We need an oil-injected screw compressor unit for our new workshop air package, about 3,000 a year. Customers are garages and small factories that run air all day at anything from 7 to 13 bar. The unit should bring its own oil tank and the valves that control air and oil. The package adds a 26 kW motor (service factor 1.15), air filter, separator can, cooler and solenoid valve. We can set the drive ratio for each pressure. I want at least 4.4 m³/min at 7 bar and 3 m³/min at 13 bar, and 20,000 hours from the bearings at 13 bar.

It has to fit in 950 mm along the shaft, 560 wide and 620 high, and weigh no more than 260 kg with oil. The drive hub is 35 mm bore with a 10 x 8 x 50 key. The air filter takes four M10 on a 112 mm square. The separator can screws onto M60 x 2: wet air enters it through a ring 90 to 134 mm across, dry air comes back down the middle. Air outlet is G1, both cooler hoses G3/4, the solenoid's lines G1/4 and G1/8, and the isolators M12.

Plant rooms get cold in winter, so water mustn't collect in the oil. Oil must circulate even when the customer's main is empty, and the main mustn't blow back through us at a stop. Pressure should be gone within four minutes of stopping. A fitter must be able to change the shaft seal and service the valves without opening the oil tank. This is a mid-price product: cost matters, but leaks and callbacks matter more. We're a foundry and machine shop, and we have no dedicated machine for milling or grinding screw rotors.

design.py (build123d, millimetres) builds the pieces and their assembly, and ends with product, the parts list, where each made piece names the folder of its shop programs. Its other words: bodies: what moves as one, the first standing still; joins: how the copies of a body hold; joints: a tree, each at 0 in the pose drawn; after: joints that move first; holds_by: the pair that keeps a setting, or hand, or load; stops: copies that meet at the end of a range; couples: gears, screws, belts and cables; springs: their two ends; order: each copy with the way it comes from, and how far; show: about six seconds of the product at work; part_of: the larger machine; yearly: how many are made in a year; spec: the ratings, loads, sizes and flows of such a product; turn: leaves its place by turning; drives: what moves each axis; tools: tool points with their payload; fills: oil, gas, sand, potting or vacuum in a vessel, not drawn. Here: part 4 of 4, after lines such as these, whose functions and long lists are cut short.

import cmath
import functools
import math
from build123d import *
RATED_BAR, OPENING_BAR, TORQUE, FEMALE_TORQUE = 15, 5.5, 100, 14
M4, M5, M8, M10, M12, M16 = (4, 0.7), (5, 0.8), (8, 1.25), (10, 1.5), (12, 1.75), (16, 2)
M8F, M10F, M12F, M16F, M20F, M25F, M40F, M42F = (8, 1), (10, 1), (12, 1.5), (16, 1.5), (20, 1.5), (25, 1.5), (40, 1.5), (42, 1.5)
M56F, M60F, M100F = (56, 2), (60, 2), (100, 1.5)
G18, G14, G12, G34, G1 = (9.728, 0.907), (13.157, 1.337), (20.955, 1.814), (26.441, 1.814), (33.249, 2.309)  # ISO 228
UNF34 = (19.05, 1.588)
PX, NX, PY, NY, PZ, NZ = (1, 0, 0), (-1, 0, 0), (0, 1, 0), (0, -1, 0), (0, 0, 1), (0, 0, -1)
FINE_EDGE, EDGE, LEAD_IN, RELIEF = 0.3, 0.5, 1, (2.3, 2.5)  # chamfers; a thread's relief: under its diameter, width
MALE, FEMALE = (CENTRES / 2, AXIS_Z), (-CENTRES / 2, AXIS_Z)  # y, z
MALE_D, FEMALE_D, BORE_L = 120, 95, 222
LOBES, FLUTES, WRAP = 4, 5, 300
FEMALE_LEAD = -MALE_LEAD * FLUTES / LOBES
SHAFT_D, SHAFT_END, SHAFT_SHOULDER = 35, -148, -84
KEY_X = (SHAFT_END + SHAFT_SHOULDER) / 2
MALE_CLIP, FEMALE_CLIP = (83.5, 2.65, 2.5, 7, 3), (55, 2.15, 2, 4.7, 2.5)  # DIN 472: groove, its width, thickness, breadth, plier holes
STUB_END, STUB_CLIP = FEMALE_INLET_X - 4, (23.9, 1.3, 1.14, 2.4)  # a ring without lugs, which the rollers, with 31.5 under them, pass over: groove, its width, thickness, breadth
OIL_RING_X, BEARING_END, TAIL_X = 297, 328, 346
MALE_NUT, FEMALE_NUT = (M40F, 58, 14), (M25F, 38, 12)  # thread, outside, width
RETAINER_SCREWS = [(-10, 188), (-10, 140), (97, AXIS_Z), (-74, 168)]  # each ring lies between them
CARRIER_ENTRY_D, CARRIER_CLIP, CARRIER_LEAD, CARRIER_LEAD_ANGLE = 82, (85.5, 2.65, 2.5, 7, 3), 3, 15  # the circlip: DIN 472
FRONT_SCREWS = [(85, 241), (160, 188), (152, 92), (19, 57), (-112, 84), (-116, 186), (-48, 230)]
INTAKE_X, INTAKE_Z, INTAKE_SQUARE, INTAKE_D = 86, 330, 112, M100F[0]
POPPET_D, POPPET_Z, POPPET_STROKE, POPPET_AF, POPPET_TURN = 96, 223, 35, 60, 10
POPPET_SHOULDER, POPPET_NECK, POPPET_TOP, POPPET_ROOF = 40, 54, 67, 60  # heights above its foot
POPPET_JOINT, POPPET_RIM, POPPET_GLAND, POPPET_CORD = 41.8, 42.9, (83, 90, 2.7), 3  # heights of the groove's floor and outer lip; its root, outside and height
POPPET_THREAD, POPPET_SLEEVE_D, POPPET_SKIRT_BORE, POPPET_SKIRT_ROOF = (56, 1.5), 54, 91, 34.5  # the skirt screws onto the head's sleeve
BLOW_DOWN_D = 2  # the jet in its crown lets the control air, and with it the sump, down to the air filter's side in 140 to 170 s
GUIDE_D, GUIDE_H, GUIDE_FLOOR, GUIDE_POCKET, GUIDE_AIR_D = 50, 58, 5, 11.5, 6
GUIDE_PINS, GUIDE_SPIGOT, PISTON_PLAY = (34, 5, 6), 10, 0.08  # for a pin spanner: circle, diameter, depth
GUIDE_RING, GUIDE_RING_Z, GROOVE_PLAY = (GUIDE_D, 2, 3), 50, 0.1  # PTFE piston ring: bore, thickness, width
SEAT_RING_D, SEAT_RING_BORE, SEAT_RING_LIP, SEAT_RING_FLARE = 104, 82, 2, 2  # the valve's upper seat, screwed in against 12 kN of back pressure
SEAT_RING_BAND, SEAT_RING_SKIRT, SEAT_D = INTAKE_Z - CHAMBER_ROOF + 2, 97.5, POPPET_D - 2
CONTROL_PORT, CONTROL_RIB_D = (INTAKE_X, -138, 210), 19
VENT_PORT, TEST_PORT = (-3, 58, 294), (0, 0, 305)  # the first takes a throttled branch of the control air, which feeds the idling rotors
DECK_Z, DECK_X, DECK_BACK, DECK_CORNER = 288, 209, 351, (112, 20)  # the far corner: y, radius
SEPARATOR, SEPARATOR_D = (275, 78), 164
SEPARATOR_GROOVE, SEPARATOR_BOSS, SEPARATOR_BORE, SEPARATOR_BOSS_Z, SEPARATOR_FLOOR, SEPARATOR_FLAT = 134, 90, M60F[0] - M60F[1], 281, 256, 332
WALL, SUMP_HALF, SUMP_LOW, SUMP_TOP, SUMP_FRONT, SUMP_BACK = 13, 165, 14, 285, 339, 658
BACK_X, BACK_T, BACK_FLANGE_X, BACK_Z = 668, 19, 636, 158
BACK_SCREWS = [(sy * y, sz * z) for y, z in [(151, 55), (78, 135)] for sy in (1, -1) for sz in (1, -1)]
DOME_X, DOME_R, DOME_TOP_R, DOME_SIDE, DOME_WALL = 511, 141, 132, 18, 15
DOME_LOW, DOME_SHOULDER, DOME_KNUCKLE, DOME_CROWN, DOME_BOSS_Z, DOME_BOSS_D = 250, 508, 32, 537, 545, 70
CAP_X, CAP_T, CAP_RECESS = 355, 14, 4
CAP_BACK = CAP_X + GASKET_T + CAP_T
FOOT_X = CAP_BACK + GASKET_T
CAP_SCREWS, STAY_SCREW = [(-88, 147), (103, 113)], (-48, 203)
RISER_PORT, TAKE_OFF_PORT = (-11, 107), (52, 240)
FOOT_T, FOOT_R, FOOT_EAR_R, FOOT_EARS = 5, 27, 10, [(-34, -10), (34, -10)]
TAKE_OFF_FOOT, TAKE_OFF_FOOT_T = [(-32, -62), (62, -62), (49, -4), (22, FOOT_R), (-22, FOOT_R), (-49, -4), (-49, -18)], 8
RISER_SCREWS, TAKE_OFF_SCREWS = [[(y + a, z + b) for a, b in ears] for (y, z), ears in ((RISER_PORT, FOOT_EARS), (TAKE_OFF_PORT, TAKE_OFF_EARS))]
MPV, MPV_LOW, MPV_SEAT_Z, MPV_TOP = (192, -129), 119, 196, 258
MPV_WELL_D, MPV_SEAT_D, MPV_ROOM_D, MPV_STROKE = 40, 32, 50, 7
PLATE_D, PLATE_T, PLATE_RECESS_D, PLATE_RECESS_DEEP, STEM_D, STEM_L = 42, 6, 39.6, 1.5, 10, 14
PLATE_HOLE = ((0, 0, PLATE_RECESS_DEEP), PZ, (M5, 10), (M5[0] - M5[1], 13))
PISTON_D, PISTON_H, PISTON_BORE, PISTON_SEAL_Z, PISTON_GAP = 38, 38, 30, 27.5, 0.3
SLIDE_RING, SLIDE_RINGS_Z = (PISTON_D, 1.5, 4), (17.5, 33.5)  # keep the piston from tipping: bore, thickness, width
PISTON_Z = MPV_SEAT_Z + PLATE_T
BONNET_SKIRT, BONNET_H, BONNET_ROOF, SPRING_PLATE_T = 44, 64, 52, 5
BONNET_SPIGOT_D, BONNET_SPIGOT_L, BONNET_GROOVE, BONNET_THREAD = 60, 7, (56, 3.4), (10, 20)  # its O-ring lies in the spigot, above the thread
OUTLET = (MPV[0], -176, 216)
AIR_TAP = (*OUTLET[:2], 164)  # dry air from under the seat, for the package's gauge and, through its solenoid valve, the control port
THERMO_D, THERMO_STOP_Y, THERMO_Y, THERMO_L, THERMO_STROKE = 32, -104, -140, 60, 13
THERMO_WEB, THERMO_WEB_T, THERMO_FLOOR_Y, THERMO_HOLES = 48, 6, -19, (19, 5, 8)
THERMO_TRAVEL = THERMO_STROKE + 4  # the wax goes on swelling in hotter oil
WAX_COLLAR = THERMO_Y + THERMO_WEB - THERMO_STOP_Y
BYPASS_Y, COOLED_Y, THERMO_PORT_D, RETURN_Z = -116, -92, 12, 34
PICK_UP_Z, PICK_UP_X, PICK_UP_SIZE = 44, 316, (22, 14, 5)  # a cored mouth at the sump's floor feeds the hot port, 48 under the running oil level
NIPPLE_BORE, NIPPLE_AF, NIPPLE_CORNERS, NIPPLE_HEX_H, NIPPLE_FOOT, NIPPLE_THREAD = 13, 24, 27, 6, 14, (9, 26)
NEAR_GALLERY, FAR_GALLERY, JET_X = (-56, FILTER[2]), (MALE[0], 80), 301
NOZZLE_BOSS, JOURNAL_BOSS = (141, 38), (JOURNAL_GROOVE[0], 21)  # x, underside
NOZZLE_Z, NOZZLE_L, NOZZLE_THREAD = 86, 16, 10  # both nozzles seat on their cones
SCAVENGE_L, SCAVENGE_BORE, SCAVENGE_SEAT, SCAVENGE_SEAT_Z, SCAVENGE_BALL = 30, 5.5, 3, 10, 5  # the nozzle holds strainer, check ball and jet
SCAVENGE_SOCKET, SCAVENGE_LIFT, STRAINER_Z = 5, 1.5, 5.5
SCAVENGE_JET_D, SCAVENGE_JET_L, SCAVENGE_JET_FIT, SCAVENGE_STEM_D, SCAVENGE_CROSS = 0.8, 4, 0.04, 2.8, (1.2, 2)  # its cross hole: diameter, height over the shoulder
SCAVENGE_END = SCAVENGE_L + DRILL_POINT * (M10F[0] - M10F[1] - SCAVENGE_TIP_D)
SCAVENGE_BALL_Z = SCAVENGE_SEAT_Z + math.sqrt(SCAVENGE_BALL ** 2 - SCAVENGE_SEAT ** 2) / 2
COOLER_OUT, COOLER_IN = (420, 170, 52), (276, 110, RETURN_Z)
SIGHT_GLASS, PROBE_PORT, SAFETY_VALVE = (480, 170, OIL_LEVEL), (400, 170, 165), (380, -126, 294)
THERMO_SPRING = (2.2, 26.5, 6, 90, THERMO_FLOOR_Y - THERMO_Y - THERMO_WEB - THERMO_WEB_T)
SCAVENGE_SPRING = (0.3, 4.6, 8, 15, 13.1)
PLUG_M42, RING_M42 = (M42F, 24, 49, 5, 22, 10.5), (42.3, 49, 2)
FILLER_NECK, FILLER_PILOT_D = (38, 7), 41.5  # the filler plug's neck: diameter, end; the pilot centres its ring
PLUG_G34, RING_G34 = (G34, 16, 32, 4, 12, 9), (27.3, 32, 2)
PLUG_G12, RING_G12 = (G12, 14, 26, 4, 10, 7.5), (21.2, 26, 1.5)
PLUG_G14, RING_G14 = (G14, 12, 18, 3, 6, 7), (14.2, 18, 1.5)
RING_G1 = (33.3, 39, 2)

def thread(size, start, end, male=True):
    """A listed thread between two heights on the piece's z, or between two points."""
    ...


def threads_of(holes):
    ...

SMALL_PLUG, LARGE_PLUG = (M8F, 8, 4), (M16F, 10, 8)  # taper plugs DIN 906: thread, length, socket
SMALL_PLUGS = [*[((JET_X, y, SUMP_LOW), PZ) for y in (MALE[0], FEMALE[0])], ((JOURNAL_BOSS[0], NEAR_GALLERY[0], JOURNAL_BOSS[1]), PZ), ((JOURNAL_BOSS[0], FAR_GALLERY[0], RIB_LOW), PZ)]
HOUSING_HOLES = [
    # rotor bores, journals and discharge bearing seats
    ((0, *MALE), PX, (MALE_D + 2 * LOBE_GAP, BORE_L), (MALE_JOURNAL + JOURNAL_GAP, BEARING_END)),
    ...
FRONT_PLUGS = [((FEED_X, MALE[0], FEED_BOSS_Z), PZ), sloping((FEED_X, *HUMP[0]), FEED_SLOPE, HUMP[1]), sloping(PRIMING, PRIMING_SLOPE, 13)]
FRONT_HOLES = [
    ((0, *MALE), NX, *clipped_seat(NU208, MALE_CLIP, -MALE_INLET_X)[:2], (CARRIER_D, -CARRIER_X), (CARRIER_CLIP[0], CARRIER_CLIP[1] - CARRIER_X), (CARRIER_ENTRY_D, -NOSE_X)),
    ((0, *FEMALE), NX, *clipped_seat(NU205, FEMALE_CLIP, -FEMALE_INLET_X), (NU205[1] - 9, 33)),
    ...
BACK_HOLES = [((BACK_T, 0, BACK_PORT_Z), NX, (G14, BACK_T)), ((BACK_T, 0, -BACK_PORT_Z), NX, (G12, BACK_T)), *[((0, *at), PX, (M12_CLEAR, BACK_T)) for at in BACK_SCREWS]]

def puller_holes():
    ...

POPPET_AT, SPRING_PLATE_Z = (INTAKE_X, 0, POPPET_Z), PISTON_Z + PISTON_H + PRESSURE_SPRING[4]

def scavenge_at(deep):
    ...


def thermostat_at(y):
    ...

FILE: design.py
# ---------------------------------------------------------------- product

PAINT, YELLOW_ZINC, BLACK = "#39464e paint", "#bcb68e yellow zinc", "blackened steel"


def made(name, material, finish, *threads):
    return {name: {"folder": name.lower().replace(" ", "_"), "material": material, "finish": finish, **({"threads": list(threads)} if threads else {})}}


def bought(name, sold_as, material, finish, grams, *threads):
    return {name: {"bought": sold_as, "material": material, "finish": finish, "grams": grams, **({"threads": list(threads)} if threads else {})}}


def bearing(name, sold_as, outer_grams, inner_grams):
    return {**bought(f"{name} outer ring", sold_as, "bearing steel 100Cr6", "ground steel", outer_grams),
            **bought(f"{name} inner ring", sold_as, "bearing steel 100Cr6 ring and rolling elements, cage", "ground steel", inner_grams)}


def collar_plug(name, sold_as, plug, grams, material="steel", finish=YELLOW_ZINC):
    size, length, *_, socket, _ = plug
    return bought(name, f"screw plug DIN908 {sold_as}, {material}, hexagon socket {socket}", material, finish, grams, thread(size, -1.5 * size[1], -length))


def copper_ring(name, ring, grams):
    return bought(name, f"flat sealing ring DIN 7603 {int(ring[0])} x {ring[1]} x {ring[2]}, copper", "copper", "copper", grams)


def circlip(name, sold_as, clip, grams):
    return {name: {"bought": f"{sold_as} x {clip[2]}, groove {clip[0]} x {clip[1]}", "material": "spring steel", "finish": "steel", "grams": grams, "flexible": True}}


def ptfe_ring(name, sold_as, ring, grams):
    outside, thick, wide = ring
    return {name: {"bought": f"split {sold_as} {outside} x {outside - 2 * thick:g} x {wide}, PTFE", "material": "PTFE", "finish": "#e8e4d8 plastic", "grams": grams, "flexible": True}}


def fkm_ring(name, size):
    return {name: {"bought": f"ORING {size}", "material": "rubber FKM", "finish": "black rubber"}}


def copies(name, *numbers):
    return [f"{name}-{n}" for n in (numbers if len(numbers) > 1 else range(1, numbers[0] + 1))]


def put(what, way, travel, **how):
    return {"put": what if isinstance(what, list) else [what], "from": list(way), "travel": travel, **how}


def rings(name):
    return [f"{name} outer ring-1", f"{name} inner ring-1"]


def mpv_at(z):
    return [*MPV, z]


product = {
    "name": "Integrated oil-injected twin-screw airend, 26 kW",
    "yearly": 3000,
    "part_of": "air compressor package",
    "pieces": {
        **made("Housing", "ductile iron", PAINT, *threads_of(HOUSING_HOLES)),
        **made("Front cover", "ductile iron", PAINT, *threads_of(FRONT_HOLES)),
        **made("Sump cover", "structural steel S355", YELLOW_ZINC, *threads_of(BACK_HOLES)),
        **made("Bearing cap", "mild steel S235", BLACK),
        **made("Oval cover", "mild steel S235", YELLOW_ZINC),
        **{k: v for name in ("Cap", "Pipe", "Take off", "Oval") for k, v in made(f"{name} gasket", "aramid paper", "#303234 plastic").items()},  # rubber-bound aramid gasket sheet
        **made("Male rotor", "alloy steel 42CrMo4", "ground steel", thread(MALE_NUT[0], (BEARING_END + 1, 0, 0), (TAIL_X, 0, 0))),
        **made("Female rotor", "alloy steel 42CrMo4", "ground steel", thread(FEMALE_NUT[0], (BEARING_END + 1, 0, 0), (TAIL_X, 0, 0))),
        **made("Male oil ring", "steel C45", "steel"),
        **made("Female oil ring", "steel C45", "steel"),
        **made("Male spacer", "steel C45", "ground steel"),
        **made("Female spacer", "steel C45", "ground steel"),
        **made("Male inner spacer", "steel C45", "steel"),
        **made("Female inner spacer", "steel C45", "steel"),
        **made("Bearing retainer", "structural steel S355", "ground steel"),
        **made("Inlet plate", "mild steel S235", "ground steel"),
        **made("Seal sleeve", "bearing steel 100Cr6", "ground steel"),
        **made("Seal carrier", "free-cutting steel 11SMnPb30", "zinc steel", *threads_of(puller_holes())),
        **made("Riser", "stainless steel 304", BLACK),
        **made("Take off pipe", "stainless steel 304", BLACK),
        **made("Pipe foot", "stainless steel 304", BLACK),
        **made("Take off foot", "stainless steel 304", BLACK),
        **made("Gusset", "stainless steel 304", BLACK),
        **made("Riser stay", "stainless steel 304", BLACK),
        **made("Poppet", "aluminium 6061-T6", "aluminium", thread(POPPET_THREAD, POPPET_SKIRT_ROOF, POPPET_JOINT - RELIEF[1])),
        **made("Poppet skirt", "aluminium 6061-T6", "aluminium", thread(POPPET_THREAD, POPPET_SKIRT_ROOF, POPPET_JOINT, male=False)),
        **made("Spring arbor", "aluminium 6061-T6", "aluminium"),
        **made("Poppet guide", "brass C360", "brass", thread(M16F, -RELIEF[1], -GUIDE_SPIGOT)),
        **made("Seat ring", "aluminium 6061-T6", "#1e2022 anodised", thread(M100F, -SEAT_RING_LIP - RELIEF[1], -SEAT_RING_BAND)),
        **made("Check plate", "brass C360", "brass", *threads_of([PLATE_HOLE])),
        **made("Check disc", "brass C360", "brass"),
        **made("Pressure piston", "brass C360", "brass"),
        **made("Spring plate", "brass C360", "brass"),
        **made("Bonnet", "aluminium 6061-T6", "aluminium", thread(M56F, *[-z for z in BONNET_THREAD]), thread(M10, BONNET_ROOF, BONNET_H, male=False)),
        **made("Thermostat sleeve", "brass C360", "brass", thread(M10F, THERMO_WEB, THERMO_WEB + THERMO_WEB_T, male=False)),
        **made("Thermostat stop", "aluminium 6061-T6", "aluminium"),
        **made("Filter nipple", "free-cutting steel 11SMnPb30", "zinc steel", thread(M20F, -RELIEF[1], -NIPPLE_FOOT), thread(UNF34, *NIPPLE_THREAD)),
        **made("Filler plug", "free-cutting steel 11SMnPb30", YELLOW_ZINC, thread(M42F, -FILLER_NECK[1], -PLUG_M42[1])),
        **made("Oil nozzle", "brass C360", "brass", thread(M12F, 0, NOZZLE_THREAD)),
        **made("Scavenge nozzle", "brass C360", "brass", thread(M10F, 0, NOZZLE_THREAD)),
        **made("Scavenge jet", "brass C360", "brass"),
        **{k: v for name in ("Poppet", "Pressure", "Check", "Thermostat", "Scavenge") for k, v in made(f"{name} spring", "spring steel", "steel").items()},

        **bearing("Male roller", "cylindrical roller bearing NU208, 40 x 80 x 18, 62 kN", 155, 215),
        **bearing("Female roller", "cylindrical roller bearing NU205, 25 x 52 x 15, 28.6 kN", 55, 75),
        **bearing("Male discharge roller", "cylindrical roller bearing NJ208 E, 40 x 80 x 18, 62 kN", 275, 105),
        **bearing("Female discharge roller", "cylindrical roller bearing NJ2205 E, 25 x 52 x 18, 39 kN", 125, 45),
        **bearing("Male thrust", "angular contact bearing 7308, 40 x 90 x 23, 40 deg, 50 kN", 275, 345),
        **bearing("Female thrust", "angular contact bearing 7205, 25 x 52 x 15, 40 deg", 58, 72),
        **bought("Male rotor nut", "self-locking shaft nut M40x1.5, 58 x 14", "steel", "steel", 143, thread(MALE_NUT[0], 0, MALE_NUT[2], male=False)),
        **bought("Female rotor nut", "self-locking shaft nut M25x1.5, 38 x 12", "steel", "steel", 57, thread(FEMALE_NUT[0], 0, FEMALE_NUT[2], male=False)),
        **bought("Key", "parallel key DIN6885 A 10 x 8 x 50, steel C45", "steel C45", "steel", 30),
        **bought("Shaft seal", "rotary pressure shaft seal 48 x 62 x 8, PTFE lip in an FKM-covered case, 25 bar", "rubber FKM", "black rubber", 30),
        **circlip("Male circlip", "bore circlip DIN 472 80", MALE_CLIP, 24), **circlip("Carrier circlip", "bore circlip DIN 472 82", CARRIER_CLIP, 24),
        **circlip("Female circlip", "bore circlip DIN 472 52", FEMALE_CLIP, 9), **circlip("Stub circlip", "spiral shaft circlip without lugs, for a DIN 471 groove, 25", STUB_CLIP, 2),
        **bought("Front cover seal", "O-ring 196 x 4, FKM", "rubber FKM", "black rubber", 15),
        **bought("Sump cover seal", "O-ring 310 x 4, FKM", "rubber FKM", "black rubber", 23),
        **bought("Poppet seal", "O-ring 84 x 3, FKM", "rubber FKM", "black rubber", 3.5),
        **fkm_ring("Carrier seal", "75x3"), **fkm_ring("Check seal", "35x2"), **fkm_ring("Piston seal", "34x2"), **fkm_ring("Bonnet seal", "55.5x2.5"),
        **ptfe_ring("Guide ring", "piston ring", GUIDE_RING, 2), **ptfe_ring("Slide ring", "guide ring", SLIDE_RING, 1.5),
        **bought("Scavenge strainer", "press-in strainer with collar for a bore of 3, stainless steel, mesh 0.4", "stainless steel 304", "steel", 0.2),
        "Scavenge ball": {"bought": f"BALL {SCAVENGE_BALL}"},
        "Dowel": {"bought": "ISO2338 8x24"},
        "Retainer screw": {"bought": "ISO4762 M8x20"},
        "Inlet plate screw": {"bought": "ISO10642 M4x10"},
        "Front cover screw": {"bought": "ISO4762 M12x35", "finish": "zinc steel"},
        "Sump cover screw": {"bought": "ISO4762 M12x40", "finish": "zinc steel"},
        "Cap screw": {"bought": "ISO4762 M10x30", "finish": "zinc steel"},
        "Pipe screw": {"bought": "ISO4762 M10x35", "finish": "zinc steel"},
        "Take off screw": {"bought": "ISO4762 M10x40", "finish": "zinc steel"},
        "Oval cover screw": {"bought": "ISO4762 M10x25", "finish": "zinc steel"},
        "Disc screw": {"bought": "ISO7380 M5x12", "finish": "zinc steel"},
        "Adjusting screw": {"bought": "ISO4026 M10x25"},
        "Lock nut": {"bought": "ISO4035 M10"},
        **bought("Wax element", "wax thermostat actuator 55 to 70 C, stroke 13, 250 N", "brass", "brass", 22, thread(M10F, WAX_COLLAR, WAX_COLLAR + 7)),
        **bought("Wax pin", "wax thermostat actuator 55 to 70 C, stroke 13, 250 N", "stainless steel 304", "steel", 2),
        **bought("Oil filter", "spin-on oil filter 96 x 142, 3/4-16 UNF, 20 bar", "steel", "black paint", 550, thread(UNF34, 3, 15, male=False)),

        **bought("Safety valve", "safety valve G1/2, 15 bar", "brass", "brass", 190, thread(G12, 0, -14)),
        **bought("Sight glass", "oil sight glass G1, 16 bar", "brass", "brass", 95, thread(G1, 0, -14)),
        **bought("Sight window", "oil sight glass G1, 16 bar", "borosilicate glass 3.3", "clear", 7),
        **bought("Jet plug", "taper screw plug DIN906 M8x1, steel, hexagon socket 4", "steel", "zinc steel", 3, thread(M8F, 0, -SMALL_PLUG[1])),
        **bought("Gallery plug", "taper screw plug DIN906 M16x1.5, steel, hexagon socket 8", "steel", "zinc steel", 13, thread(M16F, 0, -LARGE_PLUG[1])),
        **copper_ring("Filler ring", RING_M42, 9),
        **collar_plug("Well plug", "G3/4", PLUG_G34, 80), **copper_ring("Well ring", RING_G34, 4),
        **collar_plug("Drain plug", "G1/2", PLUG_G12, 46), **copper_ring("Drain ring", RING_G12, 2.4),
        **collar_plug("Port plug", "G1/4", PLUG_G14, 16), **copper_ring("Port ring", RING_G14, 1.3),
        **collar_plug("Brass plug", "G1/4", PLUG_G14, 17, "brass", "brass"), **copper_ring("Sight glass ring", RING_G1, 6),
    },
    "bodies": {
        "frame": ["Housing-1"],
        "male rotor": ["Male rotor-1", "Key-1", "Seal sleeve-1", "Male roller inner ring-1", "Male discharge roller inner ring-1", "Male inner spacer-1", "Male thrust inner ring-1", "Male rotor nut-1"],
        "female rotor": ["Female rotor-1", "Female roller inner ring-1", "Female discharge roller inner ring-1", "Stub circlip-1", "Female inner spacer-1", "Female thrust inner ring-1", "Female rotor nut-1"],
        "poppet": ["Poppet-1", "Poppet seal-1", "Poppet skirt-1", "Spring arbor-1"],
        "pressure piston": ["Pressure piston-1", "Piston seal-1", *copies("Slide ring", 2)],
        "check plate": ["Check plate-1", "Check seal-1", "Check disc-1", "Disc screw-1"],
        "thermostat": ["Thermostat sleeve-1", "Wax element-1"],
        "scavenge ball": ["Scavenge ball-1"],
    },
    # Outer rings, key and dowels are driven into transition fits, the seal by its rubber's oversize; all are drawn at their nominal sizes
    "joins": [
        *[[f"{rotor} {ring}", f"{rotor} rotor-1", "press"] for rotor in ("Male", "Female") for ring in ("roller inner ring-1", "discharge roller inner ring-1", "thrust inner ring-1")],
        *[[f"{rotor} roller outer ring-1", "Front cover-1", "press"] for rotor in ("Male", "Female")],
        ["Key-1", "Male rotor-1", "press"], ["Seal sleeve-1", "Male rotor-1", "press"], ["Shaft seal-1", "Seal carrier-1", "press"],
        ["Scavenge jet-1", "Scavenge nozzle-1", "press"], ["Scavenge strainer-1", "Scavenge nozzle-1", "press"],
        *[[dowel, "Housing-1", "press"] for dowel in copies("Dowel", 2)],
        ["Riser-1", "Pipe foot-1", "weld"], ["Riser stay-1", "Riser-1", "weld"], ["Take off pipe-1", "Take off foot-1", "weld"],
        *[[gusset, other, "weld"] for gusset in copies("Gusset", 2) for other in ("Take off foot-1", "Take off pipe-1")],
    ],
    "joints": [
        {"name": "male rotor", "type": "hinge", "on": "frame", "moves": "male rotor", "at": [0, *MALE], "axis": NX},
        {"name": "female rotor", "type": "hinge", "on": "frame", "moves": "female rotor", "at": [0, *FEMALE], "axis": NX},
        {"name": "intake valve", "type": "slide", "on": "frame", "moves": "poppet", "at": POPPET_AT, "axis": PZ, "range": [0, POPPET_STROKE], "holds_by": "load"},
        {"name": "pressure valve", "type": "slide", "on": "frame", "moves": "pressure piston", "at": mpv_at(PISTON_Z), "axis": PZ, "range": [0, MPV_STROKE], "holds_by": "load"},
        # the plate's stem runs in the piston; the air lifts both together, and the plate drops back alone
        {"name": "check valve", "type": "slide", "on": "frame", "moves": "check plate", "at": mpv_at(MPV_SEAT_Z), "axis": PZ, "range": [0, MPV_STROKE], "after": {"pressure valve": MPV_STROKE}, "holds_by": "load"},
        # the wax switches the ports within its stroke; the rest of the range is room for its overtravel
        {"name": "thermostat", "type": "slide", "on": "frame", "moves": "thermostat", "at": thermostat_at(THERMO_Y), "axis": PY, "range": [0, THERMO_TRAVEL], "holds_by": "load"},
        {"name": "scavenge valve", "type": "slide", "on": "frame", "moves": "scavenge ball", "at": scavenge_at(SCAVENGE_BALL_Z), "axis": NZ, "range": [0, SCAVENGE_LIFT], "holds_by": "load"},
    ],
    "couples": [{"follows": "female rotor", "drive": "male rotor", "ratio": -LOBES / FLUTES, "between": ["Female rotor-1", "Male rotor-1"]}],
    "stops": [
        {"joint": "intake valve", "at": 0, "between": ["Poppet-1", "Housing-1"]},
        {"joint": "intake valve", "at": POPPET_STROKE, "between": ["Poppet seal-1", "Seat ring-1"]},
        {"joint": "pressure valve", "at": 0, "between": ["Pressure piston-1", "Check plate-1"]},
        {"joint": "pressure valve", "at": MPV_STROKE, "between": ["Pressure piston-1", "Bonnet-1"]},
        {"joint": "check valve", "at": 0, "between": ["Check plate-1", "Housing-1"]},
        {"joint": "check valve", "at": MPV_STROKE, "between": ["Check plate-1", "Pressure piston-1"]},
        {"joint": "thermostat", "at": 0, "between": ["Wax element-1", "Thermostat stop-1"]},
        {"joint": "thermostat", "at": THERMO_TRAVEL, "between": ["Thermostat sleeve-1", "Housing-1"]},
        {"joint": "scavenge valve", "at": 0, "between": ["Scavenge ball-1", "Scavenge nozzle-1"]},
        {"joint": "scavenge valve", "at": SCAVENGE_LIFT, "between": ["Scavenge ball-1", "Scavenge jet-1"]},
    ],
    "springs": [
        {"copy": "Poppet spring-1", "from": ["frame", [INTAKE_X, 0, POPPET_Z + GUIDE_FLOOR]], "to": ["poppet", [INTAKE_X, 0, POPPET_Z + POPPET_ROOF]]},
        {"copy": "Pressure spring-1", "from": ["pressure piston", mpv_at(PISTON_Z + PISTON_H)], "to": ["frame", mpv_at(SPRING_PLATE_Z)]},
        {"copy": "Check spring-1", "from": ["check plate", mpv_at(PISTON_Z + STEM_L)], "to": ["pressure piston", mpv_at(PISTON_Z + PISTON_BORE)]},
        {"copy": "Thermostat spring-1", "from": ["frame", thermostat_at(THERMO_FLOOR_Y)], "to": ["thermostat", thermostat_at(THERMO_FLOOR_Y - THERMO_SPRING[4])]},
        {"copy": "Scavenge spring-1", "from": ["frame", scavenge_at(SCAVENGE_END - SCAVENGE_JET_L)], "to": ["scavenge ball", scavenge_at(SCAVENGE_END - SCAVENGE_JET_L - SCAVENGE_SPRING[4])]},
    ],
    # Screws inside the machine, seat ring, poppet guide and skirt, nozzles, filter nipple and taper plugs are set with a locking thread sealant, which the steps leave out
    "order": [
        {"put": ["Housing-1"]},
        {"group": "scavenge valve", "steps": [{"put": ["Scavenge nozzle-1"]}, put("Scavenge ball-1", NZ, 25), put("Scavenge spring-1", NZ, 20), put("Scavenge jet-1", NZ, 18), put("Scavenge strainer-1", PZ, 10)]},
        put("Oil nozzle-1", NZ, 70), put("@scavenge valve", PZ, 35),
        put([*copies("Jet plug", len(SMALL_PLUGS)), "Jet plug-9", *copies("Gallery plug", 1, 3, 5)], NZ, 20), put("Gallery plug-2", NX, 15), put("Gallery plug-4", PY, 15), put("Jet plug-8", PZ, 15),
        # rotors and discharge bearings; inner rings and sleeve go on hot, the nuts are tightened to 120 and 50 N m, and a dial gauge proves the end gaps
        {"group": "male", "steps": [{"put": ["Male rotor-1"]}, put("Male roller inner ring-1", NX, -SHAFT_END), put("Seal sleeve-1", NX, -SHAFT_END)]},
        {"group": "female", "steps": [{"put": ["Female rotor-1"]}, put("Female roller inner ring-1", NX, 30), put("Stub circlip-1", NX, 10)]},
        put("@male", NX, TAIL_X + 5),
        put("@female", NX, TAIL_X + 5, lead=FEMALE_LEAD, at=[0, *FEMALE]),
        *[put(what, PX, BACK_X - BORE_L) for what in (["Male spacer-1", "Female spacer-1"], rings("Male discharge roller"), rings("Female discharge roller"),
                                                      ["Male inner spacer-1", "Female inner spacer-1"], ["Male oil ring-1", "Female oil ring-1"],
                                                      rings("Male thrust"), rings("Female thrust"), "Bearing retainer-1", copies("Retainer screw", len(RETAINER_SCREWS)), ["Male rotor nut-1", "Female rotor nut-1"])],
        # drive end
        put(copies("Dowel", 2), NX, 15),
        {"group": "front cover", "steps": [{"put": ["Front cover-1"]}, *[put(f"Jet plug-{n}", -Vector(way), 15) for n, (_, way) in enumerate(FRONT_PLUGS, len(SMALL_PLUGS) + 1)],
                                           put(["Male roller outer ring-1", "Female roller outer ring-1"], PX, 30), put(["Male circlip-1", "Female circlip-1"], PX, 15),
                                           put("Inlet plate-1", PX, 10), put(copies("Inlet plate screw", 2), PX, 15), put("Front cover seal-1", PX, 10)]},
        put("@front cover", NX, 10 - SHAFT_END), put(copies("Front cover screw", len(FRONT_SCREWS)), NX, 40),
        {"group": "seal carrier", "steps": [{"put": ["Seal carrier-1"]}, put("Shaft seal-1", PX, 32), put("Carrier seal-1", PX, 32)]},
        put("@seal carrier", NX, 125), put("Carrier circlip-1", NX, 95), put("Key-1", NY, 10),
        # inside the sump
        *[{"put": [plate], "path": [[40, 0, 0], [0, -10, -22], [BACK_X - CAP_X, 0, 0]]} for plate in ("Cap gasket-1", "Bearing cap-1")],
        put(copies("Cap screw", len(CAP_SCREWS)), PX, BACK_X - CAP_X + 20),
        put(["Pipe gasket-1", "Take off gasket-1"], PX, BACK_X - CAP_X),
        {"group": "take-off pipe", "steps": [{"put": ["Take off pipe-1"]}, put("Take off foot-1", NX, 10), put("Gusset-1", NY, 30), put("Gusset-2", PY, 40)]},
        {"put": ["@take-off pipe"], "turn": {"at": [FOOT_X, 0, TAKE_OFF_PORT[1] + TAKE_OFF_FOOT[0][1]], "axis": PY, "angle": 31}, "path": [[3, 0, 0], [0, 0, -40], [0, -34, 0], [0, 0, -84], [320, 0, 0]]},
        put(copies("Take off screw", len(TAKE_OFF_SCREWS)), PX, 45),
        {"group": "riser", "steps": [{"put": ["Riser-1"]}, put("Pipe foot-1", NX, 10), put("Riser stay-1", NX, 20)]},
        {"put": ["@riser"], "turn": {"at": [FOOT_X, 0, RISER_PORT[1] - FOOT_R], "axis": PY, "angle": 30}, "path": [[10, 0, 0], [0, 0, -33], [0, 25, 0], [320, 0, 0]]},
        put(copies("Pipe screw", 3), PX, 40),
        {"group": "sump cover", "steps": [{"put": ["Sump cover-1"]}, put("Sump cover seal-1", NX, 10)]},
        put("@sump cover", PX, 20), put(copies("Sump cover screw", len(BACK_SCREWS)), PX, 40),
        # intake valve
        {"group": "guide", "steps": [{"put": ["Poppet guide-1"]}, put("Guide ring-1", PZ, 15)]},
        put("@guide", PZ, 125), put("Poppet spring-1", PZ, 110), put("Spring arbor-1", PZ, 110),
        {"group": "poppet", "steps": [{"put": ["Poppet-1"]}, put("Poppet seal-1", NZ, 50), put("Poppet skirt-1", NZ, 50)]},
        put("@poppet", PZ, 115), put("Seat ring-1", PZ, 40),
        # minimum pressure valve
        {"group": "check plate", "steps": [{"put": ["Check plate-1"]}, put("Check seal-1", NZ, 5), put("Check disc-1", NZ, 5), put("Disc screw-1", NZ, 15)]},
        put("@check plate", PZ, 65), put("Check spring-1", PZ, 45),
        {"group": "piston", "steps": [{"put": ["Pressure piston-1"]}, put("Slide ring-1", NZ, 25), put("Piston seal-1", PZ, 20), put("Slide ring-2", PZ, 15)]},
        put("@piston", PZ, 55), put("Pressure spring-1", PZ, 20), put("Spring plate-1", PZ, 10),
        {"group": "bonnet", "steps": [{"put": ["Bonnet-1"]}, put("Bonnet seal-1", NZ, 45)]},
        put("@bonnet", PZ, 100), put("Adjusting screw-1", PZ, 25), put("Lock nut-1", PZ, 15),
        # thermostat
        put("Thermostat spring-1", NY, 150),
        {"group": "thermostat", "steps": [{"put": ["Thermostat sleeve-1"]}, put(["Wax element-1", "Wax pin-1"], NY, 45)]},
        put("@thermostat", NY, 115), put("Thermostat stop-1", NY, 70), put("Oval gasket-1", NY, 10), put("Oval cover-1", NY, 10), put(copies("Oval cover screw", 2), NY, 30),
        # filter, fittings and plugs
        put("Filter nipple-1", PY, 30), put("Oil filter-1", PY, 25),
        put("Sight glass ring-1", PY, 10), put(["Sight glass-1", "Sight window-1"], PY, 20), put("Port ring-2", PY, 10), put("Port plug-2", PY, 20),
        put(["Drain ring-1", "Port ring-1"], PX, 10), put(["Drain plug-1", "Port plug-1"], PX, 20),
        put("Port ring-3", NX, 10), put("Brass plug-1", NX, 20), put("Well ring-1", NY, 10), put("Well plug-1", NY, 25),
        put([*copies("Filler ring", 2), "Drain ring-2"], PZ, 10), put([*copies("Filler plug", 2), "Safety valve-1"], PZ, 25),
    ],
    "show": [
        {"move": {"intake valve": POPPET_STROKE}, "seconds": 0.6},
        {"move": {"male rotor": 450}, "seconds": 1.2},
        {"move": {"intake valve": 0, "pressure valve": MPV_STROKE, "scavenge valve": SCAVENGE_LIFT, "male rotor": 900}, "seconds": 1, "steady": True},
        {"move": {"check valve": MPV_STROKE, "thermostat": THERMO_STROKE, "male rotor": 1800}, "seconds": 2, "steady": True},
        {"move": {"intake valve": POPPET_STROKE, "check valve": 0, "scavenge valve": 0, "male rotor": 2250}, "seconds": 1.2},
    ],
    # The package's motor turns the keyed shaft. Nothing on the airend is electric
    "drives": [
        {"joint": "intake valve", "by": ["Poppet guide-1", "Poppet-1"], "rated": round(OPENING_BAR / 10 * math.pi * GUIDE_D ** 2 / 4), "peak": round(RATED_BAR / 10 * math.pi * GUIDE_D ** 2 / 4), "speed": 100, "brake": False},
        {"joint": "thermostat", "by": ["Wax pin-1", "Wax element-1"], "rated": 250, "peak": 250, "speed": 0.5, "brake": False},
    ],
    "tools": [{"on": "Male rotor-1", "at": [KEY_X, *MALE], "payload_kg": 3}],  # the pulley or the coupling's hub
    "fills": [{"in": "Housing-1", "of": "mineral oil", "litres": 6.3}],
    "spec": {
        "size": [847, 500, 552],
        "grams": 208000,
        "mates": [
            ["Male rotor-1", "keyed shaft 35", [SHAFT_SHOULDER, *MALE], NX],
            ["Housing-1", "G1 port", OUTLET, NY],
            ["Housing-1", "G3/4 port", COOLER_OUT, PY],
            ["Housing-1", "G3/4 port", COOLER_IN, NX],
            ["Housing-1", "G1/4 port", VENT_PORT, NX],
            ["Housing-1", "G1/4 port", PROBE_PORT, PY],
            ["Housing-1", "G1/4 port", AIR_TAP, NY],
            ["Housing-1", "G1/8 port", CONTROL_PORT, NY],
            ["Housing-1", f"holes {INTAKE_SQUARE}"], ["Housing-1", "M60x2"], ["Housing-1", "M12"], ["Housing-1", "M16"],  # air filter, separator, isolators, lifting eye
        ],
        "work": [{"drive": "male rotor", "by": "motor", "out": "female rotor", "travel": 360 * LOBES / FLUTES, "newtons": 1000 * FEMALE_TORQUE, "rated": 1000 * TORQUE}],
        "loads": [{"in": "Housing-1", "bar": RATED_BAR}, {"joint": "male rotor", "newton_metres": TORQUE}],
        "flows": [
            {"of": "air", "bar": RATED_BAR, "in": [INTAKE_X, 0, INTAKE_Z - 5], "out": [CAP_BACK + 10, *RISER_PORT], "open": {"intake valve": 0}, "shut": {"intake valve": POPPET_STROKE}},
            {"of": "air", "bar": RATED_BAR, "in": [DOME_X, 0, DOME_SHOULDER - 40], "out": [SEPARATOR[0], SEPARATOR[1] - 56, DECK_Z - 10], "bore": 20},
            {"of": "air", "bar": RATED_BAR, "in": [*SEPARATOR, SEPARATOR_BOSS_Z - 10], "out": [OUTLET[0], OUTLET[1] + 5, OUTLET[2]],
             "open": {"pressure valve": MPV_STROKE, "check valve": MPV_STROKE}, "shut": {"pressure valve": 0, "check valve": 0}},
            # control air and blow-down: from the dry side to its tap, and from the control port through the poppet's jet to the air filter's side
            {"of": "air", "bar": RATED_BAR, "in": [*SEPARATOR, SEPARATOR_BOSS_Z - 10], "out": [AIR_TAP[0], AIR_TAP[1] + 5, AIR_TAP[2]]},
            {"of": "air", "bar": RATED_BAR, "in": [CONTROL_PORT[0], CONTROL_PORT[1] + 5, CONTROL_PORT[2]], "out": [INTAKE_X, 0, INTAKE_Z - 1], "open": {"intake valve": POPPET_STROKE}, "bore": BLOW_DOWN_D},
            {"of": "oil", "bar": RATED_BAR, "in": [COOLER_IN[0] + 5, *COOLER_IN[1:]], "out": [NOZZLE_BOSS[0], NEAR_GALLERY[0], NOZZLE_Z + 5], "open": {"thermostat": THERMO_STROKE}, "shut": {"thermostat": 0}},
            {"of": "oil", "bar": RATED_BAR, "in": [SUMP_FRONT + WALL - 5, BYPASS_Y, PICK_UP_Z], "out": thermostat_at(0), "open": {"thermostat": 0}},
        ],
    },
}
